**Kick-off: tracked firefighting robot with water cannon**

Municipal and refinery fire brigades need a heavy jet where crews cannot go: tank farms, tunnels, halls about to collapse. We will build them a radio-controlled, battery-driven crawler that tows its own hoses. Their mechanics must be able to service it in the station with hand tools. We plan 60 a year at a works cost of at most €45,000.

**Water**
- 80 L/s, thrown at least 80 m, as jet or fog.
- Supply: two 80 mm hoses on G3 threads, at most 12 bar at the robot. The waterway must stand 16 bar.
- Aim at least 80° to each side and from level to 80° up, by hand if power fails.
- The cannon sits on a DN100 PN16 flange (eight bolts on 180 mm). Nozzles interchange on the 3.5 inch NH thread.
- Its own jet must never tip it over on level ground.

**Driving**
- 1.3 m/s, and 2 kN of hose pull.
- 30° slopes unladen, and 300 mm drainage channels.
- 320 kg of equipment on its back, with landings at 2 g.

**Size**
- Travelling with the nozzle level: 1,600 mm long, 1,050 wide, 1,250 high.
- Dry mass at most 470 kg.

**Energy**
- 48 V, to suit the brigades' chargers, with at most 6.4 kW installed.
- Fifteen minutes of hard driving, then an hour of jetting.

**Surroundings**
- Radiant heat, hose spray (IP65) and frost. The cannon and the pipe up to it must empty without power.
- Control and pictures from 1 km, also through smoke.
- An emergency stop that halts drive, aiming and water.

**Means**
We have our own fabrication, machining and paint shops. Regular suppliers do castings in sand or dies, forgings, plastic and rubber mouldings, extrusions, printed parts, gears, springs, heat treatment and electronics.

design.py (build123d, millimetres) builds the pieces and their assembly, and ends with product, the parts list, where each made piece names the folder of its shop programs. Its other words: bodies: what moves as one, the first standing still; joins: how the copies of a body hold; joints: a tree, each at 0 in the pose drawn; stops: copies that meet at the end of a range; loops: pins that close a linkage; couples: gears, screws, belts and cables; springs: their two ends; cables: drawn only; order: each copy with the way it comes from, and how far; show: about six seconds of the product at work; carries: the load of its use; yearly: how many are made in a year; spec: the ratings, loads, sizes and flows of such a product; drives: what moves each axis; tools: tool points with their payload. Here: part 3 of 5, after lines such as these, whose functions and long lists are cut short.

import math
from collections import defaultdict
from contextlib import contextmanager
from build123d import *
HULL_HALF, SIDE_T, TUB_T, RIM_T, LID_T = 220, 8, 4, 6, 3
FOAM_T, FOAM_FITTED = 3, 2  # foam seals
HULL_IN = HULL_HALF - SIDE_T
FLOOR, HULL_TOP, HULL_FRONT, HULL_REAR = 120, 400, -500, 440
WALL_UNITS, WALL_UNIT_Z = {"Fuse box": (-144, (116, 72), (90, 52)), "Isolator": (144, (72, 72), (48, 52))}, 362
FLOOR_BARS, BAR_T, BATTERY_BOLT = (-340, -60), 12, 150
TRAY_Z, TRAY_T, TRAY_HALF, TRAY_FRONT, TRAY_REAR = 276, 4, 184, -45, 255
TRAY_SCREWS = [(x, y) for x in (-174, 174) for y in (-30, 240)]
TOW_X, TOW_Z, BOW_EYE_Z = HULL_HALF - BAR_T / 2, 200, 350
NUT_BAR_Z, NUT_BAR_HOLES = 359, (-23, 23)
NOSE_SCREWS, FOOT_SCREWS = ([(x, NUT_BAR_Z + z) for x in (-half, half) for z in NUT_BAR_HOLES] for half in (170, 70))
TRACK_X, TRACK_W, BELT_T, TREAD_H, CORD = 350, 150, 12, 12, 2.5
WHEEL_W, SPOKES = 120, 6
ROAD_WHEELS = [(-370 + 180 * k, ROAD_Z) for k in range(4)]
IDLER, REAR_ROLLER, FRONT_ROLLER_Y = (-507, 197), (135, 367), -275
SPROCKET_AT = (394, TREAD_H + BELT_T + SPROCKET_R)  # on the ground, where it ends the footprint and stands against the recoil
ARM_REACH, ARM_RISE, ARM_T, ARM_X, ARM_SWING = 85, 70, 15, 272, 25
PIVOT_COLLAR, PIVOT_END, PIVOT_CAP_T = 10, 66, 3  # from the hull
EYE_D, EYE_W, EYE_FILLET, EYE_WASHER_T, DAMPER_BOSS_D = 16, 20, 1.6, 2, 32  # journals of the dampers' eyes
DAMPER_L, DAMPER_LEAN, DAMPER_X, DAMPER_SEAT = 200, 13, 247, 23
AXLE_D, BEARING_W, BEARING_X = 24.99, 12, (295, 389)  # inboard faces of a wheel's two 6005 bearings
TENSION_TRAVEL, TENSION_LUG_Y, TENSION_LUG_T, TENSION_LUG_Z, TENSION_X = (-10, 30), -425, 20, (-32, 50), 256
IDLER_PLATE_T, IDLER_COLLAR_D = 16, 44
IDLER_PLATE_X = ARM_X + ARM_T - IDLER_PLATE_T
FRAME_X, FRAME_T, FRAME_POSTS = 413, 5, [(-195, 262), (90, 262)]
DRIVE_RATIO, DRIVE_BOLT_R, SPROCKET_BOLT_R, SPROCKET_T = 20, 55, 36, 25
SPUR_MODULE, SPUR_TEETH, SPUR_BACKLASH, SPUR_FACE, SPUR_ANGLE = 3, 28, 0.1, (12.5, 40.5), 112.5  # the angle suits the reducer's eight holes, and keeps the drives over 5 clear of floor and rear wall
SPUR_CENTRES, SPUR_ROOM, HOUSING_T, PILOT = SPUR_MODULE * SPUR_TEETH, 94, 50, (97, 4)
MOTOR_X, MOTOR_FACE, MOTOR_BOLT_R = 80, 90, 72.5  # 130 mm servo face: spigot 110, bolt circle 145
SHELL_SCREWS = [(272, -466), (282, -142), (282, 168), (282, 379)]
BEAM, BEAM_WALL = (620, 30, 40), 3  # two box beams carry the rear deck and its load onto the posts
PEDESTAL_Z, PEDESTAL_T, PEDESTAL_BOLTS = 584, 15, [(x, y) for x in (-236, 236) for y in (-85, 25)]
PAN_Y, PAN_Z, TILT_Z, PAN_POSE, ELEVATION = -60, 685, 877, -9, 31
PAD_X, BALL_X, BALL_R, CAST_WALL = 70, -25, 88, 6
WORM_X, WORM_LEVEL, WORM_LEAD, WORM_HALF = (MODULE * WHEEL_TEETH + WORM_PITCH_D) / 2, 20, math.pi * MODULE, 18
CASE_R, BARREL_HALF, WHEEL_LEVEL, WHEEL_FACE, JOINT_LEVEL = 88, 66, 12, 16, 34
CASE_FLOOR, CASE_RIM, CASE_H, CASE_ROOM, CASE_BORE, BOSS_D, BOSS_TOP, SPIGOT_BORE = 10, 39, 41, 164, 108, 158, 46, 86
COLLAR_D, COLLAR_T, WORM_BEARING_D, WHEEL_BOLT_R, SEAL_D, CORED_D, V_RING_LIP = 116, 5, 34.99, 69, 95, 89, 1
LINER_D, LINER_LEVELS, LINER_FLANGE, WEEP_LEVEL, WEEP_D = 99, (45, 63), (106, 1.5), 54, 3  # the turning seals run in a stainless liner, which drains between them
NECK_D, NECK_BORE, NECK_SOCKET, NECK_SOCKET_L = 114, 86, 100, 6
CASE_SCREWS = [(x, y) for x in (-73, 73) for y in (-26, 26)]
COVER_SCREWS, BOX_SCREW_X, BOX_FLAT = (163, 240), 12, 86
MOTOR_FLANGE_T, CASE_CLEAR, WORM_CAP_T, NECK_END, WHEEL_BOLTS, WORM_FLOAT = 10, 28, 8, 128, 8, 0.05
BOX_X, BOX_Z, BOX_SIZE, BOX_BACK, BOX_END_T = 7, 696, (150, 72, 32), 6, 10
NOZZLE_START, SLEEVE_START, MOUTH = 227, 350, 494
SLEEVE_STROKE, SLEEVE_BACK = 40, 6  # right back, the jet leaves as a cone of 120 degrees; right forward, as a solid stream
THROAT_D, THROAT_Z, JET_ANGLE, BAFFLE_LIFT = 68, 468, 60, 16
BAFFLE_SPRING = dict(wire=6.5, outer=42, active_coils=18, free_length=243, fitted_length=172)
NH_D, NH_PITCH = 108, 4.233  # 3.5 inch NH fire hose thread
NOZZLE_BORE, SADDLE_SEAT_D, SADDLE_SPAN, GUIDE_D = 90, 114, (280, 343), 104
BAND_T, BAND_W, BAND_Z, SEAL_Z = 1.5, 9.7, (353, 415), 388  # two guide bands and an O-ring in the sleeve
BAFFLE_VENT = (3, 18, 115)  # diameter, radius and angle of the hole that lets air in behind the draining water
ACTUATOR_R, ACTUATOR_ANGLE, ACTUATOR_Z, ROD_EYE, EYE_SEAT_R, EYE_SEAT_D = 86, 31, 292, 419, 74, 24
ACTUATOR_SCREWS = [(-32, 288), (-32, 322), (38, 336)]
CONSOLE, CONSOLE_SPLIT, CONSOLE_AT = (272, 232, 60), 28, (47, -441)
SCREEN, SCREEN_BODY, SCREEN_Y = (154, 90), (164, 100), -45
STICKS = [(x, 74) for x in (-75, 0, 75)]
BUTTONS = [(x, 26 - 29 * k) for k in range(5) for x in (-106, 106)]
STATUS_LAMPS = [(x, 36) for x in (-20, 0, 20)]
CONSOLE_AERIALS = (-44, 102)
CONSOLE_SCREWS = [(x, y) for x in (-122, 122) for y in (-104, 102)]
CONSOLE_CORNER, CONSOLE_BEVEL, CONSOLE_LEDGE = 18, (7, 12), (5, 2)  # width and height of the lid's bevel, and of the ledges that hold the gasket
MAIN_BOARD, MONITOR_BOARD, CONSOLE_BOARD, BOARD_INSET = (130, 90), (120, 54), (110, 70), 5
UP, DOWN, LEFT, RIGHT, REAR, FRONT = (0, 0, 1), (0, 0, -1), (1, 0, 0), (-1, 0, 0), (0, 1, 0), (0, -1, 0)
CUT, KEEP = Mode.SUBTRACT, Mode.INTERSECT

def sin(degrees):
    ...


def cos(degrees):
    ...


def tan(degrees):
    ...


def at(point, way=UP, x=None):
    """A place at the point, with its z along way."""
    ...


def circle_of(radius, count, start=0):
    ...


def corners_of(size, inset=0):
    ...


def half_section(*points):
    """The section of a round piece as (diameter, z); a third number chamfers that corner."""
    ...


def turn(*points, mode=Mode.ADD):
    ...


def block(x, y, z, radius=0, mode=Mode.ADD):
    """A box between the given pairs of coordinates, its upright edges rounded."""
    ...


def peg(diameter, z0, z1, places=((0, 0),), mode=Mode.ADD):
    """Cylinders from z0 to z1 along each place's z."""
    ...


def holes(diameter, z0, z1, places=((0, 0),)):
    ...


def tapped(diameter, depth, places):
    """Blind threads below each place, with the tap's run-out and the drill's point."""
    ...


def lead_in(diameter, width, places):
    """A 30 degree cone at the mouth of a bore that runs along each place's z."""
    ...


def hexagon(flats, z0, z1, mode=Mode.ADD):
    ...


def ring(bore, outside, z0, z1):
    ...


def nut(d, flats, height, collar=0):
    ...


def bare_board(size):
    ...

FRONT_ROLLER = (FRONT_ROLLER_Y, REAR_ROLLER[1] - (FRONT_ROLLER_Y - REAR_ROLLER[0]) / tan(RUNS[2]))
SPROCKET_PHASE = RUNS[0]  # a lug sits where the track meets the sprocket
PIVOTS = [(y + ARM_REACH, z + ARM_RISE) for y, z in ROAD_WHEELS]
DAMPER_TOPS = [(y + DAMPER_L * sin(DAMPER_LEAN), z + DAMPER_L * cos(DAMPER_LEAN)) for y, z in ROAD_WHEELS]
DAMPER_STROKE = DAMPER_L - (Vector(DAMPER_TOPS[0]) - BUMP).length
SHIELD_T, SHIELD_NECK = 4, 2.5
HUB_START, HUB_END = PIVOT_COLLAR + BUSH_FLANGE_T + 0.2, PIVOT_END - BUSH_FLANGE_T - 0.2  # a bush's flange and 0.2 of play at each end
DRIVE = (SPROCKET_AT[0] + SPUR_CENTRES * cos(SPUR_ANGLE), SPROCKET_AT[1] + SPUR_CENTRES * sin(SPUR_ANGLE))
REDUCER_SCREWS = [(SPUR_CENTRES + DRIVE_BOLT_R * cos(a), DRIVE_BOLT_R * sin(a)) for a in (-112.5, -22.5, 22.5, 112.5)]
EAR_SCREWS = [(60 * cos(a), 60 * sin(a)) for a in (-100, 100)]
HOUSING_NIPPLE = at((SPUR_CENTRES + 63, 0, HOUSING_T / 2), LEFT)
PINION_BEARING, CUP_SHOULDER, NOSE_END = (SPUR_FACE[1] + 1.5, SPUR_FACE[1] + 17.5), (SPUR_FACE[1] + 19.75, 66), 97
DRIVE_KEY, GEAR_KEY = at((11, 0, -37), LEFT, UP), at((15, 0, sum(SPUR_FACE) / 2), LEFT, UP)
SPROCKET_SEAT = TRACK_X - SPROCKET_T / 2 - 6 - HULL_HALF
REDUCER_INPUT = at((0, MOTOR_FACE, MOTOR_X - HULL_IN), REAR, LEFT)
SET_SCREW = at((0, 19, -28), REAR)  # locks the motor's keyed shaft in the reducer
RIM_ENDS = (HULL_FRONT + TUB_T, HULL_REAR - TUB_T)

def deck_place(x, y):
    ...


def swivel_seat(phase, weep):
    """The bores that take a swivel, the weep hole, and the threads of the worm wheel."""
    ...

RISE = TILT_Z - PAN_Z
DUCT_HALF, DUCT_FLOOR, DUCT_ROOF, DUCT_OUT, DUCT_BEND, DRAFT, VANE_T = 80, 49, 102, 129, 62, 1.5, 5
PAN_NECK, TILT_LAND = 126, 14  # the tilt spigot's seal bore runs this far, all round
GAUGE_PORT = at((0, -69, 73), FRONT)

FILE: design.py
def duct(wall):
    """The flat bend that leads the water aside under the ball and up beside it, or with a wall the room in it."""
    x0, x1, z0, z1 = PAD_X + 2 + wall, DUCT_OUT - wall, DUCT_FLOOR + wall, DUCT_ROOF - wall
    with BuildSketch(Plane.XZ) as outline:
        Polygon((-5, z0), (x1, z0), (x1, RISE + 5), (x0, RISE + 5), (x0, z1), (-5, z1), align=None)
        fillet(outline.vertices().sort_by_distance((x1, z0, 0))[0], DUCT_BEND - wall)
        fillet(outline.vertices().sort_by_distance((x0, z1, 0))[0], 4 + wall)
    half = Solid.extrude_taper(outline.sketch.face(), (0, wall - DUCT_HALF, 0), DRAFT)
    flank = half.faces().sort_by(Axis.Y)[0]
    half = half.fillet(22 - wall, [e for e in flank.edges() if e.center().X > 0 and e.center().Z < RISE])
    # It narrows into the dome at each end: early in front, under the cover's corner, and late behind
    half -= Solid.extrude(Face(Wire.make_polygon([(x, wall - y, 0) for x, y in ((-10, 50), (30, DUCT_HALF + 4), (-10, DUCT_HALF + 4))])), (0, 0, RISE))
    shoulder = lambda *line: Solid.extrude(Face(Wire.make_polygon([(0, wall - y, RISE + z) for y, z in (*line, (46, 10), (DUCT_HALF + 4, 10))])), (2 * DUCT_OUT, 0, 0))
    rear = (half - shoulder((DUCT_HALF + 4, -52), (67, -33))).mirror(Plane.XZ)
    return (half - shoulder((DUCT_HALF + 4, -108), (73, -84), (72, -42), (67, -33))).fuse(rear)


def dome(diameter, z0, z1, edge, crown=0):
    """A drum whose upper edge is rounded; its top falls by the crown toward the edge."""
    drum = Solid.revolve(half_section((0, z0), (diameter, z0), (diameter, z1 - crown), (0, z1)), 360, Axis.Z)
    return drum.fillet(edge, [drum.edges().filter_by(GeomType.CIRCLE).sort_by(Axis.Z)[-1]])


TILT_PAD = at((PAD_X, 0, RISE), LEFT, REAR)


def waterway_body(port_stock=0):
    """Outside of the pan casting, parted on y = 0; the gauge port's boss is cast higher by the stock, and spot-faced for its plug."""
    with BuildPart() as body:
        add(duct(0))
        for place, flange, rim, neck, end in ((Pos(0, 0, JOINT_LEVEL), BOSS_D, 15, PAN_NECK, DUCT_ROOF + 1 - JOINT_LEVEL), (TILT_PAD, 168, 13, 122, DUCT_OUT + 3 - PAD_X)):
            boss = dome(neck, 8, end, 24, 2).fuse(Solid.revolve(half_section((0, 0), (flange, 0), (flange, rim), (neck - 4, rim + 3), (0, rim + 3)), 360, Axis.Z)).solid()
            add(boss.fillet(3, [e for e in boss.edges().filter_by(GeomType.CIRCLE) if abs(e.radius - neck / 2) < 0.01 and e.arc_center.Z < rim + 3]).moved(place))
        add(Solid.make_cylinder(BOSS_D / 2, 7, Plane((0, 0, DUCT_FLOOR - 3))) & duct(0).moved(Pos(0, 0, -4)))  # fills the wedge between flange and bend
        add(Solid.make_cone(11, 9 - port_stock / 5, 10 + port_stock, Plane((0, 0, -10))).moved(GAUGE_PORT))
    return body.part


def waterway_room(prints=0):
    """The core: the room inside, running out through both flanges."""
    with BuildPart() as room:
        add(duct(CAST_WALL))
        add(dome(PAN_NECK - 2 * CAST_WALL - 2, 66, DUCT_ROOF + 0.5 - CAST_WALL, 18))
        add(dome(122 - 2 * CAST_WALL, 16, DUCT_OUT + 1 - PAD_X - CAST_WALL, 18).moved(TILT_PAD))
        block((-100, DUCT_OUT), (-VANE_T / 2, VANE_T / 2), (0, 2 * RISE), mode=CUT)
        peg(LINER_D + 9, JOINT_LEVEL, LINER_LEVELS[1], mode=CUT)
        peg(SEAL_D + 12, 0, TILT_LAND, [TILT_PAD], CUT)
        for place, reach in ((Pos(0, 0, JOINT_LEVEL), 38), (TILT_PAD, 18)):
            peg(CORED_D, -prints - 1, reach, [place])
    return room.part


def make_waterway():
    """Drawn in the pan swivel's levels."""
    with BuildPart() as waterway:
        add(waterway_body())
        add(waterway_room(), mode=CUT)
        swivel_seat(-PAN_POSE, RIGHT)
        holes(SEAL_D, -1, 17, [TILT_PAD])
        lead_in(SEAL_D, 1.2, [TILT_PAD])
        holes(8, -16, 0, [GAUGE_PORT])
        holes(9, -1, 18, [TILT_PAD * Pos(p) for p in CASE_SCREWS])
        holes(14, 12, 60, [TILT_PAD * Pos(p) for p in CASE_SCREWS])
    return waterway.part


BALL_LEVEL = PAD_X - BALL_X
BALL_OUTLET = at((0, 0, BALL_LEVEL), RIGHT, UP)


def ball_body():
    """Outside of the tilt casting, in the swivel's levels; parted through the ball's centre, the outlet toward -x."""
    with BuildPart() as body:
        with Locations((0, 0, BALL_LEVEL)):
            Sphere(BALL_R)
        peg(NECK_D, 0, NECK_END, [BALL_OUTLET])
        fillet([e for e in body.edges().filter_by(GeomType.CIRCLE) if abs(e.radius - NECK_D / 2) < 0.01 and e.arc_center.X > -BALL_R], 30)
        block((-100, 100), (-100, 100), (0, JOINT_LEVEL + 1), mode=CUT)
        peg(BOSS_D + 4, JOINT_LEVEL, JOINT_LEVEL + 24)
        add(Solid.make_cone(11, 8, 14, Plane((16 - NECK_END, 6 - NECK_D / 2, BALL_LEVEL), z_dir=FRONT)))  # blind boss for a gauge
    return body.part

def ball_room(prints=0):
    with BuildPart() as room:
        with Locations((0, 0, BALL_LEVEL)):
            Sphere(BALL_R - CAST_WALL - 1)
        peg(NECK_BORE, 0, NECK_END + 1 + prints, [BALL_OUTLET])
        fillet([e for e in room.edges().filter_by(GeomType.CIRCLE) if abs(e.radius - NECK_BORE / 2) < 0.01 and e.arc_center.X > -BALL_R], 40)  # bell mouth
        peg(200, 0, 66, mode=CUT)
        peg(NECK_BORE, 62, NECK_END + 1 + prints, [BALL_OUTLET])
        peg(CORED_D, JOINT_LEVEL - 1 - prints, 70)
    return room.part


def make_ball_elbow():
    with BuildPart() as ball:
        add(ball_body())
        add(ball_room(), mode=CUT)
        swivel_seat(-ELEVATION, REAR)
        turn((BOSS_D, 0), (BOSS_D + 24.5, 0), (BOSS_D + 24.5, BOSS_TOP), (BOSS_D, BOSS_TOP), mode=CUT)  # seat of the V-ring
        holes(NECK_SOCKET, NECK_END - NECK_SOCKET_L, NECK_END + 1, [BALL_OUTLET])
    return ball.part


# ---- Nozzle; z runs along the jet from the tilt axis

GASKET_SEAT, NUT_END, TAIL_D = 254, 274, 100  # the gasket is squeezed from 3 to 2.4
SNAP_Z, SNAP_WIRE = 260, 3.2  # DIN 7993 A100
SNAP_ROOM, SNAP_CONE = 109, 45  # in the nut: the bore in which the ring opens over the tail, and the half angle of its seat


def make_outlet():
    with BuildPart() as outlet:
        turn((NECK_BORE, NECK_END - 5), (NECK_SOCKET - 0.2, NECK_END - 5, 0.5), (NECK_SOCKET - 0.2, NECK_END), (NECK_D, NECK_END), (116, 150), (130, 156), (130, 216), (122, NOZZLE_START - 3), (102, NOZZLE_START - 3), (102, NOZZLE_START + 5),
             (NH_D, NOZZLE_START + 5), (NH_D, GASKET_SEAT - 2.4, 2.5), (NOZZLE_BORE, GASKET_SEAT - 2.4), (NOZZLE_BORE, 165))
    return outlet.part


def actuator_place(angle, radius, z):
    return at((radius * cos(ACTUATOR_ANGLE + angle), radius * sin(ACTUATOR_ANGLE + angle), z), (cos(ACTUATOR_ANGLE + angle), sin(ACTUATOR_ANGLE + angle), 0), UP)


LUG_END, LUG_ANGLE, SPIDER_Z, SPIDER_L, SPIDER_RIM, SPIDER_RIB, STEM_END = 258, -38, 372, 24, 2.5, 4, MOUTH - 6
SPRING_SEAT = SPIDER_Z - BAFFLE_SPRING["fitted_length"]


def on_cone(diameter):
    """A point of the cone that the body's lip and the shut baffle share."""
    return (diameter, THROAT_Z + (diameter - THROAT_D) / 2 / tan(JET_ANGLE))


def make_nozzle_body():
    with BuildPart() as body:
        turn((TAIL_D - 0.2, GASKET_SEAT, 0.5), (TAIL_D - 0.2, SNAP_Z - SNAP_WIRE / 2), (TAIL_D - SNAP_WIRE, SNAP_Z - SNAP_WIRE / 2), (TAIL_D - SNAP_WIRE, SNAP_Z + SNAP_WIRE / 2), (TAIL_D - 0.2, SNAP_Z + SNAP_WIRE / 2),
             (TAIL_D - 0.2, NUT_END + 1), (SADDLE_SEAT_D + 4, NUT_END + 1, 1), (SADDLE_SEAT_D + 4, SADDLE_SPAN[0]), (SADDLE_SEAT_D, SADDLE_SPAN[0]),  # the collar takes the actuator's thrust
             (SADDLE_SEAT_D, SLEEVE_START - SLEEVE_BACK), (GUIDE_D, SLEEVE_START - SLEEVE_BACK), (GUIDE_D, 460), (89, on_cone(86)[1]), on_cone(86), on_cone(THROAT_D), (THROAT_D, 456),
             (NOZZLE_BORE - 2 * SPIDER_RIM, 410), (NOZZLE_BORE - 2 * SPIDER_RIM, SPIDER_Z + SPIDER_L), (NOZZLE_BORE, SPIDER_Z + SPIDER_L), (NOZZLE_BORE, SPIDER_Z), (NOZZLE_BORE + 0.6, SPIDER_Z - 2), (NOZZLE_BORE + 0.6, GASKET_SEAT))
        tapped(5, 7, [actuator_place(angle, SADDLE_SEAT_D / 2, z) for angle, z in ACTUATOR_SCREWS])
    return body.part


def make_swivel_nut():
    """Draws the body onto its gasket by the snap ring, at whatever angle the actuator is held; its cone presses the ring into the groove."""
    lip = SNAP_Z + SNAP_WIRE / 2 / sin(SNAP_CONE)
    foot = lip - (SNAP_ROOM - TAIL_D) / 2 / tan(SNAP_CONE)
    with BuildPart() as part:
        turn((NH_D, NOZZLE_START), (136, NOZZLE_START), (136, LUG_END), (121, LUG_END), (121, NUT_END, 2), (TAIL_D, NUT_END, 0.5), (TAIL_D, lip), (SNAP_ROOM, foot), (SNAP_ROOM, 246), (NH_D, 246))
        with BuildSketch(Plane.XY.offset(NOZZLE_START)) as lugs:  # two rocker lugs for the hose spanner
            Circle(60.5)
            Rectangle(144, 14, rotation=LUG_ANGLE)
            fillet([v for v in lugs.vertices() if math.hypot(v.X, v.Y) < 62], 6.5)
        extrude(Face(Wire.make_circle(75, Plane.XY.offset(NOZZLE_START))) - lugs.sketch.face(), LUG_END - NOZZLE_START, dir=UP, mode=CUT)
    return part.part


def make_snap_ring():
    with BuildPart() as part:
        Torus(TAIL_D / 2, SNAP_WIRE / 2, major_angle=352)
    return part.part


def make_spider():
    """Guides the stem; spring and water both press it onto its shoulder."""
    with BuildPart() as spider:
        turn((16, 0), (NOZZLE_BORE + 0.04, 0), (NOZZLE_BORE + 0.04, SPIDER_L, 0.5), (16, SPIDER_L))
        with BuildSketch() as windows:
            Circle(NOZZLE_BORE / 2 - SPIDER_RIM)
            Circle(BAFFLE_SPRING["outer"] / 2, mode=CUT)
            with PolarLocations(25, 3):
                Rectangle(50, SPIDER_RIB, mode=CUT)
            fillet(windows.vertices(), 5)
        extrude(amount=SPIDER_L, mode=CUT)
    return spider.part


def make_nozzle_stem():
    """Slides in the spider until its shoulder meets the hub; its thick part guides the spring."""
    with BuildPart() as stem:
        turn((0, SPRING_SEAT - 23), (12, SPRING_SEAT - 23, 1), (12, SPRING_SEAT - 4), (9.4, SPRING_SEAT - 4), (9.4, SPRING_SEAT), (28, SPRING_SEAT), (28, SPIDER_Z - BAFFLE_LIFT),
             (15.92, SPIDER_Z - BAFFLE_LIFT), (15.92, STEM_END, 0.5), (0, STEM_END))
        tapped(8, 16, [(0, 0, STEM_END)])
    return stem.part


def make_spring_seat():
    with BuildPart() as seat:
        turn((12.2, -6), (BAFFLE_SPRING["outer"], -6), (BAFFLE_SPRING["outer"], 0), (12.2, 0))
    return seat.part


def make_baffle():
    """Water pressure lifts it off the body's cone, against the spring on its stem."""
    with BuildPart() as baffle:
        turn((16, on_cone(22)[1]), on_cone(22), on_cone(72), (72, STEM_END + 5, 2), (62, STEM_END + 5), (60, STEM_END + 7), (30, STEM_END + 7), (24, STEM_END + 10), (22, STEM_END + 16, 1),
             (8.4, STEM_END + 16), (8.4, STEM_END), (16, STEM_END))
        holes(BAFFLE_VENT[0], THROAT_Z - 20, STEM_END + 7, circle_of(BAFFLE_VENT[1], 1, BAFFLE_VENT[2]))
    return baffle.part


def make_baffle_spring():
    return ring(BAFFLE_SPRING["outer"] - 2 * BAFFLE_SPRING["wire"], BAFFLE_SPRING["outer"], 0, BAFFLE_SPRING["fitted_length"])


SLEEVE_DRAIN = Rot(0, 0, -75) * at((70, 0, 451), LEFT)
SLEEVE_BORE, BAND_D = GUIDE_D + 0.6, GUIDE_D + 0.1 + 2 * BAND_T
SLEEVE_GROOVES = [(BAND_D, BAND_Z[1] - 0.1, BAND_Z[1] + BAND_W + 0.1), (GUIDE_D + 5, SEAL_Z - 2, SEAL_Z + 2), (BAND_D, BAND_Z[0] - 0.1, BAND_Z[0] + BAND_W + 0.1)]


def make_guide_band():
    """Strip, cut to length with a gap between its ends."""
    with BuildPart() as band:
        add(ring(BAND_D - 2 * BAND_T, BAND_D, 0, BAND_W))
        block((-1.5, 1.5), (0, BAND_D), (0, BAND_W), mode=CUT)
    return band.part


def make_pattern_sleeve():
    """It rides on its two guide bands, clear of the body."""
    grooves = [point for d, z0, z1 in SLEEVE_GROOVES for point in ((SLEEVE_BORE, z1), (d, z1), (d, z0), (SLEEVE_BORE, z0))]
    with BuildPart() as sleeve:
        turn((SLEEVE_BORE, SLEEVE_START, 1), (118, SLEEVE_START, 1), (118, 392), (150, 400), (150, 438, 2), (140, 438), (140, MOUTH, 0.5), (135, MOUTH), (110, MOUTH - 14), (110, 448), (SLEEVE_BORE, 444), *grooves)
        holes(EYE_SEAT_D, 0, 5, [actuator_place(0, EYE_SEAT_R, ROD_EYE)])
        tapped(8, 12, [actuator_place(0, EYE_SEAT_R, ROD_EYE)])
        holes(4, -16, 1, [SLEEVE_DRAIN])
    return sleeve.part


ACTUATOR = Rot(0, 0, ACTUATOR_ANGLE) * Pos(ACTUATOR_R, 0, ACTUATOR_Z)
ACTUATOR_MOTOR = at((17, 10, 0), (-sin(33), cos(33), 0))
ACTUATOR_BOOT = at((0, -15, -22), (0, -sin(35), -cos(35)))  # strain relief of its lead


def make_actuator_case():
    """Worm-and-screw actuator; the screw's axis is z, the saddle toward -x."""
    nozzle = ACTUATOR.inverse()
    with BuildPart() as case:
        turn((0, -50), (18, -50), (22, -46), (22, -26), (46, -22), (46, 26), (52, 26), (52, 33), (40, 35), (40, 42), (30, 44), (30, 76), (33, 76), (33, 81), (26, 81), (26, 92), (0, 92))
        add(Solid.revolve(half_section((0, -26), (20, -26), (22, -14), (34, -8), (34, 18), (56, 18), (56, 25), (46, 26), (46, 58), (51, 60), (51, 80), (54, 80), (54, 85), (50, 85), (48, 96), (0, 98)), 360, Axis.Z).moved(ACTUATOR_MOTOR))
        with Locations(ACTUATOR_MOTOR * Rot(0, 0, -32)):  # lock of the tie that holds the motor's cap
            block((25, 31), (-3.5, 3.5), (79, 86), 1)
        peg(4, 20, 24.5, [ACTUATOR_MOTOR * at((0, 0, 34), (cos(-78), sin(-78), 0))])  # the motor's lock screw
        peg(5.5, 16, 19, [ACTUATOR_MOTOR * Pos(spot) for spot in circle_of(23, 2, 22)])  # its flange screws
        add(Solid.revolve(half_section((0, 14), (8, 14), (8, 27), (5, 28), (6.5, 31), (3, 35), (0, 35)), 360, Axis.Z).moved(ACTUATOR_MOTOR * at((0, 0, 10), (cos(50), sin(50), 0))))  # grease nipple
        add(Solid.revolve(half_section((0, -8), (13, -8), (13, 8), (8, 18), (0, 18)), 360, Axis.Z).moved(ACTUATOR_BOOT))
        saddle = Solid.revolve(half_section(*[(SADDLE_SEAT_D + d, SADDLE_SPAN[k]) for d, k in ((0, 0), (10, 0), (10, 1), (0, 1))]).rotate(Axis.Z, ACTUATOR_ANGLE - 40), 86, Axis.Z)
        add(saddle.moved(nozzle))
        block((SADDLE_SEAT_D / 2 + 3 - ACTUATOR_R, -10), (-12, 12), (-10, 40))
        turn((0, 20 - SLEEVE_BACK), (22.2, 20 - SLEEVE_BACK), (22.2, 30 + SLEEVE_STROKE - SLEEVE_BACK), (16.1, 30 + SLEEVE_STROKE - SLEEVE_BACK), (16.1, 92), (0, 92), mode=CUT)
        holes(5.5, -8, 1, [nozzle * actuator_place(angle, SADDLE_SEAT_D / 2 + 5, z) for angle, z in ACTUATOR_SCREWS])
        holes(10, -0.5, 3, [nozzle * actuator_place(angle, SADDLE_SEAT_D / 2 + 5, z) for angle, z in ACTUATOR_SCREWS])
    return case.part


def make_actuator_rod():
    eye = at((0, 0, ROD_EYE - ACTUATOR_Z), LEFT)
    with BuildPart() as rod:
        turn((0, 20), (22, 20), (22, 30), (16, 30), (16, ROD_EYE - ACTUATOR_Z - 6), (0, ROD_EYE - ACTUATOR_Z - 6))
        add(dome(23, EYE_SEAT_R - ACTUATOR_R, 12, 4).moved(eye))
        holes(8.4, -20, 20, [eye])
        holes(13.6, 4, 20, [eye])
    return rod.part


def make_pull_ring():
    """Knob of the release pin that frees the sleeve for hand use."""
    with BuildPart() as knob:
        turn((0, 8), (7, 8), (7, 14), (21, 14, 1), (21, 25, 1.5), (10, 25), (10, 19), (0, 19))
    return knob.part


# ---- Cover, control box

# x, front, rear, bottom and top from the tilt axis, corner radii: front top, rear top, rear bottom, front bottom
COVER_ROWS = [(41, -93, 121, -93, 93, (91, 44, 24, 91)), (66, -94, 121, -94, 93, (88, 40, 24, 88)), (100, -92, 106, -85, 84, (50, 24, 22, 54)),
              (125, -87, 96, -77, 78, (28, 18, 20, 38)), (133, -82, 90, -72, 73, (22, 14, 16, 32)), (136, -74, 82, -64, 66, (16, 10, 12, 26))]


def cover_body(wall):
    wires = []
    for k, (x, y0, y1, z0, z1, radii) in enumerate(COVER_ROWS):
        corners = [(y0 + wall, z1 - wall), (y1 - wall, z1 - wall), (y1 - wall, z0 + wall), (y0 + wall, z0 + wall)]
        face = Face(Wire.make_polygon(corners))
        for corner, radius in zip(corners, radii):
            face = face.fillet_2d(radius - wall, [face.vertices().sort_by_distance((*corner, 0))[0]])
        wires.append(face.outer_wire().moved(at((x - wall * (k == 0 or k > 2), 0, 0), LEFT, REAR)))
    return Solid.make_loft(wires[:3]).fuse(Solid.make_loft(wires[2:]))


COVER_BOSSES = [at((PAD_X - 5, CASE_R * cos(a), -CASE_R * sin(a)), (0, cos(a), -sin(a))) for a in COVER_SCREWS]


def make_drive_cover():
    """The tilt axis is x."""
    worm_x = PAD_X - WORM_LEVEL
    with BuildPart() as cover:
        scoop = lambda wall: Solid.make_cone(50 + wall, 74 + wall, 23, Plane((worm_x, WORM_X + 14, 75 - wall)))  # room for the handwheel
        add(cover_body(0) - scoop(0))
        add(cover_body(3) - scoop(3), mode=CUT)
        peg(15, 0.2, 5.5, COVER_BOSSES)
        holes(5.5, -1, 20, COVER_BOSSES)
        holes(11, 4.5, 30, COVER_BOSSES)
        block((30, DUCT_OUT + 2), (4 - DUCT_HALF, DUCT_HALF + 2), (-110, -36), mode=CUT)
        block((20, worm_x + 40), (50, 135), (-110, -BARREL_HALF + 3), 8, CUT)
        block((20, worm_x + 23), (WORM_X - 23, WORM_X + 23), (50, 110), 5, CUT)
    return cover.part


BOX_PILLARS, WING_SCREW = [(-34, 6), (34, 6)], (-92, 24)  # the pillars pass through the board and hold the middle of the lid
BOX_SCREWS = [*corners_of(BOX_SIZE, 6), (-21, 4.5 - BOX_SIZE[1] / 2)]
BOX_MOUNTS = [(x - BOX_X, PAN_Z + 5 - BOX_Z) for x in (-BOX_SCREW_X, BOX_SCREW_X)]
BOX_OUTLET, BOX_VENT = (at((x, -BOX_SIZE[1] / 2, 22), FRONT, LEFT) for x in (44, -42))  # both face down
JOG_BUTTON, SEAL_WASHER_T = (4, -12), 1
TOGGLE = (-32, -12)
MONITOR_PLUGS = {"supply": (53, 7), "bus": (53, -10), "pan motor": (-21, 20.5), "tilt motor": (-1, 20.5), "pattern motor": (18, 20.5),
                 "tilt encoder": (-31, -21), "jog button": (-17, -21), "toggle": (-5, -21)}
*BOX_PLUGS, BOX_GLAND = (at((BOX_SIZE[0] / 2, y, 18), LEFT, UP if y > 0 else REAR) for y in (-19.5, -0.5, 19))


def make_control_box():
    """Its back lies on the gear case at z = 0, and it opens toward +z; paint seals its pores."""
    w, h, depth = BOX_SIZE
    with BuildPart() as box:
        block((-w / 2, w / 2), (-h / 2, h / 2), (0, depth), 5)
        block((3 - w / 2, w / 2 - 3), (3 - h / 2, h / 2 - 3), (BOX_BACK, depth), 2, CUT)
        block((-w / 2 - 32, -w / 2 + 1), (-h / 2 + 12, h / 2 + 10), (depth - 12, depth - 4), 16)  # guard wing
        holes(2.3, depth - 12, depth, [WING_SCREW])
        block((-w / 2 - 28, -w / 2 - 20), (-h / 2 + 27, h / 2 - 13), (-70, depth - 11))
        block((w / 2 - BOX_END_T, w / 2 - 2), (2 - h / 2, h / 2 - 2), (2, depth - 2))
        peg(8, 2, depth, BOX_SCREWS)
        peg(7, 2, depth + FOAM_FITTED, BOX_PILLARS)
        peg(7, 2, 10, corners_of(MONITOR_BOARD, BOARD_INSET))
        holes(2.3, depth - 12, depth + FOAM_FITTED, BOX_SCREWS + BOX_PILLARS)
        holes(2.3, 1.5, 10, corners_of(MONITOR_BOARD, BOARD_INSET))
        holes(5.5, 0, BOX_BACK, BOX_MOUNTS)
        holes(13, -BOX_END_T, 1, BOX_PLUGS)
        holes(11, BOX_BACK - SEAL_WASHER_T, BOX_BACK, BOX_MOUNTS)
        holes(16.4, -BOX_END_T, 1, [BOX_GLAND])
        holes(13, -4, 1, [BOX_OUTLET])
        holes(12.3, -4, 1, [BOX_VENT])
    return box.part


def make_control_gasket():
    """Closed-cell foam, which the lid squeezes by a third with 200 N."""
    w, h, _ = BOX_SIZE
    with BuildPart() as gasket:
        block((-w / 2, w / 2), (-h / 2, h / 2), (0, FOAM_T), 5)
        block((4 - w / 2, w / 2 - 4), (11 - h / 2, h / 2 - 11), (0, FOAM_T), 2, CUT)
        block((11 - w / 2, w / 2 - 11), (9 - h / 2, h / 2 - 4), (0, FOAM_T), 2, CUT)
        holes(3.4, 0, FOAM_T, BOX_SCREWS)
    return gasket.part


def make_control_lid():
    w, h, _ = BOX_SIZE
    with BuildPart() as lid:
        block((-w / 2, w / 2), (-h / 2, h / 2), (0, 3), 5)
        holes(3.4, 0, 3, BOX_SCREWS + BOX_PILLARS)
        holes(12.3, 0, 3, [JOG_BUTTON, TOGGLE])
    return lid.part


def make_toggle():
    """Picks jet or fog at the monitor."""
    with BuildPart() as switch:
        turn((0, -12), (12, -12), (12, 0), (15, 0), (14, 2), (6, 3), (5, 6), (8, 17, 2), (0, 17))
    return switch.part


def make_box_grommet():
    with BuildPart() as grommet:
        turn((8, -5), (14, -5), (15, -3), (13, -3), (13, 0), (18, 0), (16, 2.5), (8, 2.5))
    return grommet.part


def make_box_gland():
    """Seals the coiled cord and takes its pull."""
    with BuildPart() as gland:
        peg(16, -BOX_END_T - 3, 0)
        hexagon(19, 0, 5)
        peg(16, 5, 8)
        hexagon(19, 8, 17)
        turn((0, 17), (18.5, 17), (17.5, 20), (14, 23), (0, 23))
        holes(10, -BOX_END_T - 3, 23)
    return gland.part


def make_box_vent():
    """Lets water out and air through, and no spray in."""
    with BuildPart() as vent:
        peg(12, -7, 0)
        hexagon(15, 0, 3)
        turn((0, 3), (14, 3), (14, 7, 1), (0, 7))
        holes(6, -7, 3)
    return vent.part


def make_box_plug():
    with BuildPart() as plug:
        peg(14, -9, 0)
        block((-9, 9), (-9, 9), (0, 26), 3)
        block((-4, 4), (9, 12), (6, 24))
        holes(10, -9, 26)
    return plug.part


def push_button(thread, head, depth):
    with BuildPart() as button:
        turn((0, -depth), (thread, -depth), (thread, 0), (head, 0), (head - 2, 2), (thread - 3, 2), (thread - 3, 1.2), (thread - 4, 1.2), (thread - 5, 3), (0, 3))
    return button.part


# ---- Electrics in the hull

BATTERY, BATTERY_FOOT = (360, 240, 200), 6
# Bought units on the tray: places; width, depth and height without the two ears
TRAY_UNITS = {"Servo driver": ([(-92, 190), (92, 190)], (130, 100, 48)), "Converter 24 V": ([(-110, 95)], (100, 66, 36)), "Converter 12 V": ([(-120, 30)], (74, 48, 30)),
              "Contactor": ([(0, 100)], (56, 56, 70)), "Main fuse": ([(-108, -25)], (80, 34, 34)), "Stop relay": ([(-14, -30)], (36, 28, 36)), "Rail fuses": ([(70, -31)], (54, 26, 24)),
              "Data radio": ([(108, 108)], (84, 44, 22)), "Video radio": ([(0, 26)], (44, 80, 26))}
TERMINALS = {"Servo driver": ("plus", "minus", "CAN"), "Converter 24 V": ("in", "out"), "Converter 12 V": ("in", "out"), "Contactor": ("in", "coil", "out"), "Data radio": ("board", "aerial"),
             "Video radio": ("aerial", "board"), "Main fuse": ("in", "out"), "Stop relay": ("out", "coil", "in"), "Rail fuses": ("monitor", "in", "board")}
WALL_TERMINALS, WALL_UNIT_DEPTH = {"Fuse box": ("charger", "key", "gauge", "24 V", "12 V", "minus", "plus"), "Isolator": ("out", "in")}, 34
MAIN_BOARD_AT = (103, 30)
MAIN_PLUGS = {"24 V": (-54, 20), "12 V": (-54, 4), "contactor": (-54, -14), "stop": (-54, -26), "right driver": (-10, 36), "left driver": (10, 36), "data": (30, 36), "valve": (-30, 36), "video": (-30, -36),
              "right lamp": (2, -36), "left lamp": (16, -36), "right sonar": (30, -36), "left sonar": (43, -36), "camera": (54, 22), "relay": (54, 4), "monitor bus": (54, -14),
              "pressure": (-45, 36), "flow": (45, 36), "main valve": (-45, -36)}
unit_screws = lambda size: [(-size[0] / 2 - 7, 0), (size[0] / 2 + 7, 0)]
UNIT_SCREWS = [(x + dx, y) for spots, size in TRAY_UNITS.values() for x, y in spots for dx, _ in unit_screws(size)]
MAIN_BOARD_POSTS = [(MAIN_BOARD_AT[0] + x, MAIN_BOARD_AT[1] + y) for x, y in corners_of(MAIN_BOARD, BOARD_INSET)]


def make_battery():
    w, depth, h = BATTERY
    reach = (FLOOR_BARS[1] - FLOOR_BARS[0]) / 2
    with BuildPart() as battery:
        block((-w / 2, w / 2), (-depth / 2, depth / 2), (0, h), 8)
        block((-w / 2 + 10, w / 2 - 10), (-reach - 12, reach + 12), (0, BATTERY_FOOT), 5)
        holes(9, 0, BATTERY_FOOT, corners_of((2 * BATTERY_BOLT, 2 * reach)))
        peg(20, h, h + 16, [(-140, 90), (-90, 90)])
        for x in (-150, 130):
            block((x, x + 20), (-60, 50), (h, h + 14), 6)
    return battery.part


def terminal_spot(name, title):
    w, depth, _ = TRAY_UNITS[name][1]
    return (w * ((TERMINALS[name].index(title) + 0.5) / len(TERMINALS[name]) - 0.5), 8 - depth / 2)


def tray_unit(name, fins=0):
    """A sealed unit with two ears and a row of terminals."""
    size = w, depth, h = TRAY_UNITS[name][1]
    with BuildPart() as unit:
        block((-w / 2, w / 2), (-depth / 2, depth / 2), (0, h), 3)
        block((-w / 2 - 13, w / 2 + 13), (-10, 10), (0, 3), 3)
        holes(4.5, 0, 3, unit_screws(size))
        peg(10, h, h + 8, [terminal_spot(name, title) for title in TERMINALS[name]])
        for k in range(fins):
            block((-w / 2, w / 2), (depth / 2 - 8 - 8 * k, depth / 2 - 4 - 8 * k), (h - 10, h), mode=CUT)
    return unit.part


def make_tray():
    with BuildPart() as tray:
        block((-TRAY_HALF, TRAY_HALF), (TRAY_FRONT, TRAY_REAR), (0, TRAY_T), 6)
        holes(6.6, 0, TRAY_T, TRAY_SCREWS)
        holes(4, 0, TRAY_T, UNIT_SCREWS)
        holes(3, 0, TRAY_T, MAIN_BOARD_POSTS)
    return tray.part


def make_board_post():
    with BuildPart() as post:
        hexagon(5.5, 0, 10)
        peg(3, -6, 0)
        holes(3, 3, 10)
    return post.part


def wall_unit(name, height):
    """Its flange lies outside on the hull's rear wall at z = 0; the fuses' lid or the isolator's handle stands on it."""
    _, flange, (w, h) = WALL_UNITS[name]
    with BuildPart() as unit:
        block((-flange[0] / 2, flange[0] / 2), (-flange[1] / 2, flange[1] / 2), (0, 4), 5)
        block((-w / 2, w / 2), (-h / 2, h / 2), (-WALL_UNIT_DEPTH, height), 6)
        block((-w / 3, w / 3), (-5, 5), (height, height + 14), 3)
        holes(4.5, 0, 4, corners_of(flange, 6))
    return unit.part


STUD_X, STUD_L, LUG_SEAT = WALL_UNITS["Isolator"][2][0] / 4, 22, 6
STUDS = {title: at((side * STUD_X, 0, -WALL_UNIT_DEPTH), DOWN, LEFT) for title, side in zip(WALL_TERMINALS["Isolator"], (-1, 1))}


def make_isolator():
    """Two M8 studs on its back; the lugs of the main leads lie round their feet."""
    with BuildPart() as isolator:
        add(wall_unit("Isolator", 12))
        peg(18, 0, LUG_SEAT, STUDS.values())
        peg(8, 0, STUD_L, STUDS.values())
        add(nut(8, 13, 6.8).moved(STUDS["in"] * Pos(0, 0, LUG_SEAT)))
    return isolator.part


def make_feed_fuse():
    """A cube fuse on the stud itself, under its insulated nut."""
    with BuildPart() as fuse:
        block((-10, 10), (-10, 10), (0, 11), 3)
        hexagon(15, 11, 21)
        holes(8, 0, 18)
    return fuse.part


def make_bulkhead_socket():
    with BuildPart() as socket:
        turn((0, -12), (25, -12, 1), (25, 0), (31, 0), (31, 4), (23, 4), (23, 16, 1), (0, 16))
    return socket.part


def make_harness_plug():
    with BuildPart() as plug:
        turn((23, 4), (28, 4), (28, 22), (25, 22), (25, 38), (20, 44), (0, 44), (0, 17), (23, 17))
    return plug.part


def make_main_board():
    return bare_board(MAIN_BOARD)


def make_monitor_board():
    with BuildPart() as board:
        add(bare_board(MONITOR_BOARD))
        holes(8, 0, 1.6, BOX_PILLARS)
    return board.part


def make_console_board():
    return bare_board(CONSOLE_BOARD)


# ---- Console

CONSOLE_BOARD_AT, CONSOLE_CELL_AT = (0, -50), (0, 10)
CONSOLE_BOARD_POSTS = [(CONSOLE_BOARD_AT[0] + x, CONSOLE_BOARD_AT[1] + y) for x, y in corners_of(CONSOLE_BOARD, BOARD_INSET)]
CONSOLE_PLUGS = {"cell": (-44, 22), "charger": (34, -28), "screen": (-28, -28), "lamps": (44, 22), "aerial": (-30, 14)}
STICK_PLUGS, BUTTON_PLUGS = [(x / 3, 28) for x, _ in STICKS], [(0.45 * x, y / 4) for x, y in BUTTONS]
CONSOLE_SOCKET, CONSOLE_BLANK = (at((x, -CONSOLE[1] / 2, 18), FRONT, LEFT) for x in (41, 76))
AERIAL_Z = CONSOLE[2] - CONSOLE_BEVEL[1] - 7
AERIAL_SEATS = [at((x, CONSOLE[1] / 2, AERIAL_Z), REAR, (cos(10), 0, sin(10))) for x in CONSOLE_AERIALS]
SCREEN_SCREWS = [(x, SCREEN_Y + y) for x, y in corners_of((174, 80))]


def console_body(wall):
    """The outside of the case, or with a wall the room in it."""
    (w, depth, h), (inset, drop) = CONSOLE, CONSOLE_BEVEL
    with BuildPart() as body:
        block((wall - w / 2, w / 2 - wall), (wall - depth / 2, depth / 2 - wall), (wall, h - drop - wall / 4), CONSOLE_CORNER - wall)
        extrude(body.faces().sort_by(Axis.Z)[-1], drop - 0.75 * wall, taper=math.degrees(math.atan2(inset, drop)))
        ends = body.faces().sort_by(Axis.Z)
        fillet(ends[0].edges() + ends[-1].edges(), 5 - wall)
    return body.part


def console_shell(z0, z1):
    """One half of the case, between two heights."""
    add(console_body(0))
    add(console_body(3), mode=CUT)
    block((-CONSOLE[0], CONSOLE[0]), (-CONSOLE[1], CONSOLE[1]), (z0, z1), mode=KEEP)


def console_rim(z0, z1):
    """The band on which the halves seal; it widens round the four screws."""
    (w, depth, _), ledge, ((left, front), *_, (right, rear)) = CONSOLE, CONSOLE_LEDGE[0], CONSOLE_SCREWS
    with BuildPart() as rim:
        block((-w / 2, w / 2), (-depth / 2, depth / 2), (z0, z1), CONSOLE_CORNER)
        block((ledge - w / 2, w / 2 - ledge), (front + 6.5, rear - 6.5), (z0, z1), 2, CUT)
        block((left + 6.5, right - 6.5), (ledge - depth / 2, depth / 2 - ledge), (z0, z1), 2, CUT)
    return rim.part


def make_console_base():
    with BuildPart() as base:
        console_shell(0, CONSOLE_SPLIT)
        add(console_rim(CONSOLE_SPLIT - CONSOLE_LEDGE[1], CONSOLE_SPLIT))
        peg(12, 2, CONSOLE_SPLIT, CONSOLE_SCREWS)
        holes(3.4, 0, CONSOLE_SPLIT, CONSOLE_SCREWS)
        holes(7, 0, CONSOLE_SPLIT - 3, CONSOLE_SCREWS)
        peg(7, 2, 11, CONSOLE_BOARD_POSTS)
        holes(2.3, 2, 11, CONSOLE_BOARD_POSTS)
        holes(12.3, -4, 1, [CONSOLE_SOCKET])
        with Locations(CONSOLE_BLANK):  # knock-out for a service port
            block((-8, 8), (-4.5, 4.5), (-1.5, 1), 2, CUT)
        for side in (-1, 1):  # loops for the neck strap
            x = sorted((side * (CONSOLE[0] / 2 - 1), side * (CONSOLE[0] / 2 + 10)))
            block(x, (-24, 20), (CONSOLE_SPLIT - 5, CONSOLE_SPLIT), 2)
            block((x[0] + 3.5, x[1] - 3.5), (-20, 16), (0, CONSOLE_SPLIT), 1, CUT)
    return base.part


def make_console_lid():
    h, foot = CONSOLE[2], CONSOLE_SPLIT + FOAM_FITTED
    with BuildPart() as lid:
        console_shell(foot, h)
        add(console_rim(foot, foot + CONSOLE_LEDGE[1]))
        peg(10, foot, h - 2, CONSOLE_SCREWS)
        peg(6.5, CONSOLE_SPLIT, foot, CONSOLE_SCREWS)  # stops, which set the gasket's squeeze
        holes(2.3, CONSOLE_SPLIT, CONSOLE_SPLIT + 10, CONSOLE_SCREWS)
        block((-SCREEN[0] / 2, SCREEN[0] / 2), (SCREEN_Y - SCREEN[1] / 2, SCREEN_Y + SCREEN[1] / 2), (h - 3, h), mode=CUT)
        peg(8, h - 10, h - 2, SCREEN_SCREWS)
        holes(2.3, h - 10, h - 1.5, SCREEN_SCREWS)
        holes(46.3, h - 3, h, STICKS)
        holes(16.3, h - 3, h, BUTTONS)
        holes(6.2, h - 3, h, STATUS_LAMPS)
        holes(8.3, -4, 1, AERIAL_SEATS)
    return lid.part


def make_console_gasket():
    """Closed-cell foam, which the lid squeezes by a third."""
    with BuildPart() as gasket:
        add(console_rim(0, FOAM_T))
        holes(7, 0, FOAM_T, CONSOLE_SCREWS)
    return gasket.part


def make_screen_gasket():
    """Closed-cell foam round the glass, which the screen's four screws squeeze by a third against the lid."""
    with BuildPart() as gasket:
        with BuildSketch():
            RectangleRounded(*SCREEN_BODY, 2)
            Rectangle(*SCREEN, mode=CUT)
        extrude(amount=FOAM_T)
    return gasket.part


def make_screen():
    """7 inch panel; its glass lies 0.5 below z = 0."""
    with BuildPart() as screen:
        block((0.3 - SCREEN[0] / 2, SCREEN[0] / 2 - 0.3), (0.3 - SCREEN[1] / 2, SCREEN[1] / 2 - 0.3), (-10, -0.5))
        block(*[(-size / 2, size / 2) for size in SCREEN_BODY], (-10, -3 - FOAM_FITTED))
        block((-92, 92), (-45, 45), (-11.5, -10), 2)
        holes(3.4, -12, -10, corners_of((174, 80)))
    return screen.part


def make_stick_body():
    with BuildPart() as body:
        turn((0, -26), (46, -26), (46, 0), (50, 0), (50, 0.8), (44, 0.8), (44, -2), (0, -2))
        block((-14, 14), (-9, 9), (-7, 0), 3, CUT)
    return body.part


def make_stick_bezel():
    """Rim, cross bar and lever of a joystick."""
    with BuildPart() as bezel:
        turn((45, 0.8), (50, 0.8), (49, 1.8), (45, 1.8))
        block((-20.5, 20.5), (11, 12.5), (0.8, 1.8))
        turn((0, -7), (4, -7), (4, 12), (8, 12), (8, 26, 1), (0, 26))
        block((-0.75, 0.75), (0, 12), (0.8, 1.8))
    return bezel.part


def make_status_lamp():
    with BuildPart() as lamp:
        turn((0, -10), (6, -10), (6, 0), (7.5, 0), (7, 1.5), (4, 3), (0, 3.3))
    return lamp.part


def make_console_aerial():
    """A swivel whip, bent up at its knuckle."""
    with BuildPart() as aerial:
        turn((0, -10), (8, -10), (8, 0), (12, 0), (12, 14, 2), (0, 14))
        add(Solid.revolve(half_section((0, 0), (11, 0), (11, 30), (12, 70), (7, 95), (5.5, 140, 1.5), (0, 140)), 360, Axis.Z).moved(at((0, 0, 8), (0, -cos(8), sin(8)))))
    return aerial.part


def make_console_cell():
    with BuildPart() as cell:
        block((-55, 55), (-19, 19), (0, 20), 4)
    return cell.part


# ---- Where every copy goes, in the order of assembly

places, bodies, wheels, joins, steps = defaultdict(list), defaultdict(list), {}, [], [[]]
joints, loops, couples, springs, stops, drives = [], [], [], [], [], []


def put(name, place, body="hull"):
    places[name].append(place)
    bodies[body].append(copy := f"{name}-{len(places[name])}")
    return copy


def axis_of(place, way=UP):
    return tuple(round(v, 6) for v in (place * Pos(way)).position - place.position)


def point_of(place, point=(0, 0, 0)):
    return tuple(round(v, 4) for v in (place * Pos(point)).position)


def step(copies, way=UP, travel=150, path=None, **words):
    steps[-1].append({"put": copies, **({"path": path} if path else {} if "in_place" in words else {"from": way, "travel": travel}), **words})
    return copies


def fit(name, place, body="hull", way=UP, travel=150, **words):
    """One copy, brought in along a direction of its own frame."""
    return step([put(name, place, body)], axis_of(place, way), travel, **words)[0]


def fit_all(name, spots, body="hull", travel=80):
    """Copies that come in along their own z: one step for each direction."""
    batches = defaultdict(list)
    copies = [put(name, place, body) for place in spots]
    for copy, place in zip(copies, spots):
        batches[axis_of(place)].append(copy)
    for way, batch in batches.items():
        step(batch, way, travel)
    return copies


@contextmanager
def group(name, way=UP, travel=300, path=None):
    """What is put together on the bench, and then fitted as one."""
    steps.append([])
    yield
    built = steps.pop()
    steps[-1].append({"group": name, "steps": built})
    step(["@" + name], way, travel, path)


def join(kind, base, *others):
    joins.extend([base, other, kind] for other in others)


def joint(name, on, moves, place, kind="hinge", axis=None, **words):
    joints.append({"name": name, "type": kind, "on": on, "moves": moves, "at": point_of(place), "axis": axis or axis_of(place), **words})


def bearing(name, place, inner_body, outer_body, way=UP):
    return step([put(f"{name} inner ring", place, inner_body), put(f"{name} outer ring", place, outer_body)], axis_of(place, way))


def outward(side, x, spot, turn=0):
    """A place on the left (1) or right (-1) side at (y, z), its z pointing away from the hull."""
    return at((side * x, *spot), (side, 0, 0), (0, cos(turn), sin(turn)))


def across(x):
    """For pieces drawn in (y, z)."""
    return at((x, 0, 0), LEFT, REAR)


def lifted(spots, z):
    return [Pos(x, y, z) for x, y in spots]


SIDES = {1: "left", -1: "right"}
FLIP = Rot(180, 0, 0)
LID_TOP = HULL_TOP + FOAM_FITTED + LID_T

def weld_hull():
    tub = fit("Hull tub", across(0), way=REAR)
    join("weld", tub, *fit_all("Floor bar", [Pos(0, y, FLOOR + TUB_T) for y in FLOOR_BARS], travel=300))
    for y, way, screws in ((RIM_ENDS[0], REAR, NOSE_SCREWS), (RIM_ENDS[1], FRONT, FOOT_SCREWS)):  # held by their own screws while they are tacked
        join("weld", tub, *fit_all("Nut bar", [at((x, y, NUT_BAR_Z), way, LEFT) for x, _ in screws[::2]]))
    walls = {}
    for side in SIDES:
        out = (side, 0, 0)
        wall = walls[side] = fit("Hull side", across(side * (HULL_IN + SIDE_T / 2) - SIDE_T / 2), way=(0, 0, side))
        join("weld", wall, tub)
        if side > 0:
            brace = fit("Bow brace", at((0, TENSION_LUG_Y + TENSION_LUG_T, IDLER[1]), FRONT, LEFT), way=RIGHT)
        lugs = [put("Tray lug", Pos(x, y, TRAY_Z - SIDE_T) * Rot(0, 0, 90 - 90 * side)) for x, y in TRAY_SCREWS if x * side > 0]
        join("weld", wall, brace, *step(lugs, path=[(-side * 20, 0, 0), (0, 0, 320)]))
        lug = fit("Tension lug", at((side * TENSION_X, TENSION_LUG_Y + TENSION_LUG_T * (side < 0), IDLER[1]), (0, side, 0), UP), way=REAR)
        join("weld", lug, wall, fit("Idler plate", across(side * (IDLER_PLATE_X + IDLER_PLATE_T / 2) - IDLER_PLATE_T / 2) * Pos(IDLER), way=(0, 0, side)))
        for end in (Pos(HULL_REAR, TOW_Z), Pos(HULL_FRONT, BOW_EYE_Z) * Rot(0, 0, 180)):
            join("weld", fit("Tow lug", across(side * TOW_X - BAR_T / 2) * end, way=LEFT), wall, tub)
        join("weld", wall, *fit_all("Damper boss", [outward(side, HULL_HALF, top) for top in DAMPER_TOPS]))
        join("weld", wall, step([put("Pedestal cleat", Pos(0, 0, PEDESTAL_Z - BAR_T / 2) * Rot(0, 90 - 90 * side, 0) * Pos(0, 0, -BAR_T / 2))], out)[0])
        posts = [put("Shell post" if k else "Front post", deck_place(side * HULL_HALF, y) * Pos(0, 0, -BEAM[2] * (k > 1)) * Rot(0, 0, 90 - 90 * side) * Rot(90, 0, 0)) for k, (_, y) in enumerate(SHELL_SCREWS)]
        join("weld", wall, *step(posts, out))
    join("weld", fit("Hull rim", Pos(0, 0, HULL_TOP - RIM_T), travel=300), tub, *walls.values())


def fit_drive(side):
    name, out = SIDES[side], (side, 0, 0)
    wheel, pinion, rotor = f"{name} sprocket", f"{name} pinion", f"{name} rotor"
    case, shaft = at((side * HULL_IN, *DRIVE), out, (0, 0, side)), outward(side, HULL_HALF, SPROCKET_AT, SPROCKET_PHASE)
    box, layshaft = outward(side, HULL_HALF, SPROCKET_AT, SPUR_ANGLE), outward(side, HULL_HALF, DRIVE, 2 * SPUR_ANGLE - SPROCKET_PHASE + 180 + 180 / SPUR_TEETH)
    motor = at((case * REDUCER_INPUT).position, FRONT, out)
    with group(f"{name} motor and reducer", path=[(-side * 28, 0, 0), (0, 0, 6), (0, 145 - DRIVE[0], 0), (0, 0, 500)]):
        _, output, sun = step([put("Reducer case", case), put("Reducer output", layshaft * Pos(0, 0, -SIDE_T), pinion), put("Reducer input", motor, rotor)])
        stator, armature = step([put("Servo stator", motor), put("Servo rotor", motor, rotor)], FRONT)
        fit("Set screw", motor * SET_SCREW, rotor)
        fit_all("Cap screw M8x25", [motor * Pos(x, y, 14) for x, y in circle_of(MOTOR_BOLT_R, 4, 45)], travel=260)
    fit("Pilot ring", layshaft)
    with group(f"{name} pinion and bearing", out):  # pressed on the bench, the gear on the anvil and the sleeve on the inner ring
        driver = fit("Pinion shaft", layshaft, pinion)
        inner, outer = bearing("Pinion bearing", layshaft * Pos(0, 0, PINION_BEARING[0]), pinion, "hull")
        fit("Drive key", layshaft * DRIVE_KEY, pinion)
    join("press", driver, inner, output)
    with group(f"{name} final drive", out):
        housing = fit("Output housing", box)
        seats = [shaft * Pos(0, 0, CUP_SHOULDER[1]), shaft * Pos(0, 0, CUP_SHOULDER[0]) * FLIP]
        join("press", housing, *fit_all("Taper bearing cup", seats))
        cone = fit("Taper bearing cone", seats[0], wheel)
        join("press", housing, fit("Shaft seal", shaft * Pos(0, 0, 88)))
        spindle = fit("Output shaft", shaft, wheel, travel=200)
        join("press", spindle, cone, fit("Taper bearing cone", seats[1], wheel))
        fit("Gear key", shaft * GEAR_KEY, wheel, path=[axis_of(shaft, (8, 0, 0)), axis_of(shaft, (0, 0, -80))])
        gear = fit("Output gear", shaft, wheel, DOWN)
        fit("Bearing nut", shaft * Pos(0, 0, SPUR_FACE[0]) * FLIP, wheel)
        fit("Grease nipple", box * HOUSING_NIPPLE)
    join("glue", housing, outer)  # medium anaerobic bearing retainer, so that the ring doesn't creep in the aluminium
    fit_all("Cap screw M8x70", [box * Pos(x, y, HOUSING_T) for x, y in REDUCER_SCREWS], travel=200)
    fit_all("Cap screw M8x60", [box * Pos(x, y, HOUSING_T) for x, y in EAR_SCREWS], travel=200)
    joint(f"{name} track", "hull", wheel, shaft, axis=LEFT)
    joint(pinion, "hull", pinion, layshaft, axis=LEFT)
    joint(f"{name} motor", "hull", rotor, motor)
    couples.append({"follows": pinion, "drive": f"{name} track", "ratio": -1, "between": [driver, gear]})
    couples.append({"follows": f"{name} motor", "drive": pinion, "ratio": side * DRIVE_RATIO, "between": [sun, output], "unit": True})
    # 9.55 N m x 20 x 0.9 at 3,000 rpm; the driver's current limit holds the peak to what the reducer takes
    drives.append({"joint": f"{name} track", "by": [stator, armature], "rated": 172, "peak": 260, "speed": 900, "brake": True})


def fit_sprocket(side):
    wheel, shaft = f"{SIDES[side]} sprocket", outward(side, HULL_HALF, SPROCKET_AT, SPROCKET_PHASE)
    fit("Sprocket drum", shaft * Pos(0, 0, SPROCKET_SEAT + 6) * FLIP, wheel, DOWN)
    sprocket = fit("Sprocket", shaft * Pos(0, 0, SPROCKET_SEAT + 6), wheel)
    fit("Sprocket drum", shaft * Pos(0, 0, SPROCKET_SEAT + 6 + SPROCKET_T), wheel)
    fit_all("Cap screw M10x50", [shaft * Pos(x, y, SPROCKET_SEAT + 12 + SPROCKET_T) for x, y in circle_of(SPROCKET_BOLT_R, 6)], wheel)
    return sprocket


def fit_wheel(side, spot, name, carrier, piece="Road wheel"):
    place, outside = lambda x: outward(side, x, spot), BEARING_X[1] + BEARING_W
    with group(name, (side, 0, 0)):
        wheel = wheels[name] = fit(piece, place(TRACK_X - WHEEL_W / 2), name)
        first = bearing("Wheel bearing", place(BEARING_X[0]), carrier, name)
        fit("Distance tube", place(BEARING_X[0] + BEARING_W), carrier)
        second = bearing("Wheel bearing", place(BEARING_X[1]), carrier, name)
        fit("Wheel circlip", place(outside + 0.05), name)
        join("press", wheel, first[1], second[1])
    fit("Bearing shield", place(outside), carrier)
    fit("Lock nut M16", place(outside + SHIELD_T), carrier)
    joint(name, carrier, name, place(TRACK_X), axis=LEFT)


def fit_stud(side, piece, spot, **nut_way):
    """An axle, pin or post through the hull's side, with its nut behind."""
    fit(piece, outward(side, HULL_HALF, spot), travel=250)
    fit("Lock nut M16", outward(side, HULL_IN, spot) * FLIP, **(nut_way or {"travel": 60}))


def keep_eye(place, body):
    fit("Eye washer", place, body, travel=220)
    fit("Cap screw M8x16", place * Pos(0, 0, EYE_WASHER_T), body, travel=220)


def fit_suspension(side, k):
    name, out = f"{SIDES[side]} arm {k + 1}", (side, 0, 0)
    damper, rod = name.replace("arm", "damper"), name.replace("arm", "damper rod")
    pivot, axle, top = PIVOTS[k], ROAD_WHEELS[k], DAMPER_TOPS[k]
    strut = at((side * DAMPER_X, *top), (0, sin(DAMPER_LEAN), cos(DAMPER_LEAN)), LEFT)
    fit_stud(side, "Pivot pin", pivot, path=[(-side * 26, 0, 0), *[(0, 150 - pivot[0], 0)] * (k == 3), (0, 0, 450)])
    with group(name, out):
        hub = fit("Arm hub", outward(side, HULL_HALF + HUB_START, pivot), name)
        join("weld", hub, fit("Swing arm", outward(side, ARM_X, pivot, 180 + math.degrees(math.atan2(ARM_RISE, ARM_REACH))), name))
        join("press", hub, *fit_all("Pivot bush", [outward(side, HULL_HALF + HUB_START, pivot) * FLIP, outward(side, HULL_HALF + HUB_END, pivot)], name))
        fit("Wheel axle", outward(side, ARM_X, axle), name, DOWN, 200)
        fit("Axle spacer", outward(side, ARM_X + ARM_T, axle), name)
        fit_wheel(side, axle, name.replace("arm", "wheel"), name)
        body, piston, spring = step([put("Damper body", strut, damper), put("Damper rod", strut, rod), put("Damper spring", strut * Pos(0, 0, DAMPER_SEAT - DAMPER_L), damper)], (-side, 0, 0))
        keep_eye(outward(side, DAMPER_X - EYE_W / 2, axle) * FLIP, name)
    fit("Pivot cap", outward(side, HULL_HALF + PIVOT_END, pivot))
    fit("Cap screw M10x20", outward(side, HULL_HALF + PIVOT_END + PIVOT_CAP_T, pivot))
    keep_eye(outward(side, DAMPER_X + EYE_W / 2, top), "hull")
    joint(name, "hull", name, outward(side, ARM_X, pivot), axis=RIGHT, range=[0, ARM_SWING])
    joint(damper, "hull", damper, strut, axis=LEFT, range=[-12, 4])
    joint(rod, damper, rod, strut * Pos(0, 0, -110), "slide", range=[0, DAMPER_STROKE])
    loops.append({"between": [rod, name], "at": (side * DAMPER_X, *axle), "axis": LEFT})
    springs.append({"copy": spring, "from": [damper, point_of(strut, (0, 0, -DAMPER_SEAT))], "to": [rod, point_of(strut, (0, 0, DAMPER_SEAT - DAMPER_L))]})
    stops.extend({"joint": name, "at": end, "between": [body, piston]} for end in (0, ARM_SWING))


def fit_running_gear(side):
    name = SIDES[side]
    for k in range(len(ROAD_WHEELS)):
        fit_suspension(side, k)
    for spot, title in ((FRONT_ROLLER, "front roller"), (REAR_ROLLER, "rear roller")):
        fit_stud(side, "Stub axle", spot)
        fit_wheel(side, spot, f"{name} {title}", "hull")
    screw = at((side * TENSION_X, IDLER[0] + IDLER_COLLAR_D / 2 + 7.5, IDLER[1]), FRONT, UP)
    with group(f"{name} tensioner", FRONT, 200):
        fit("Tension bolt", screw)
        fit("Jam nut", at((side * TENSION_X, TENSION_LUG_Y, IDLER[1]), FRONT, UP), way=DOWN)
    fit("Idler axle", outward(side, IDLER_PLATE_X, IDLER, 90), way=DOWN, travel=200)
    fit("Axle spacer", outward(side, ARM_X + ARM_T, IDLER))
    for spot in FRAME_POSTS:
        fit_stud(side, "Frame post", spot)
    sprocket = fit_sprocket(side)
    track = fit("Track", across(side * TRACK_X), in_place="wound")
    # It is laid on with the idler off; backed to the end of its slot, the idler then has 53 mm of slack, and needs 45 to pass the lugs
    fit_wheel(side, IDLER, f"{name} idler", "hull", "Idler")
    couples.extend({"follows": title, "drive": f"{name} track", "between": [wheel, sprocket], "belt": track} for title, wheel in wheels.items() if title.startswith(name))
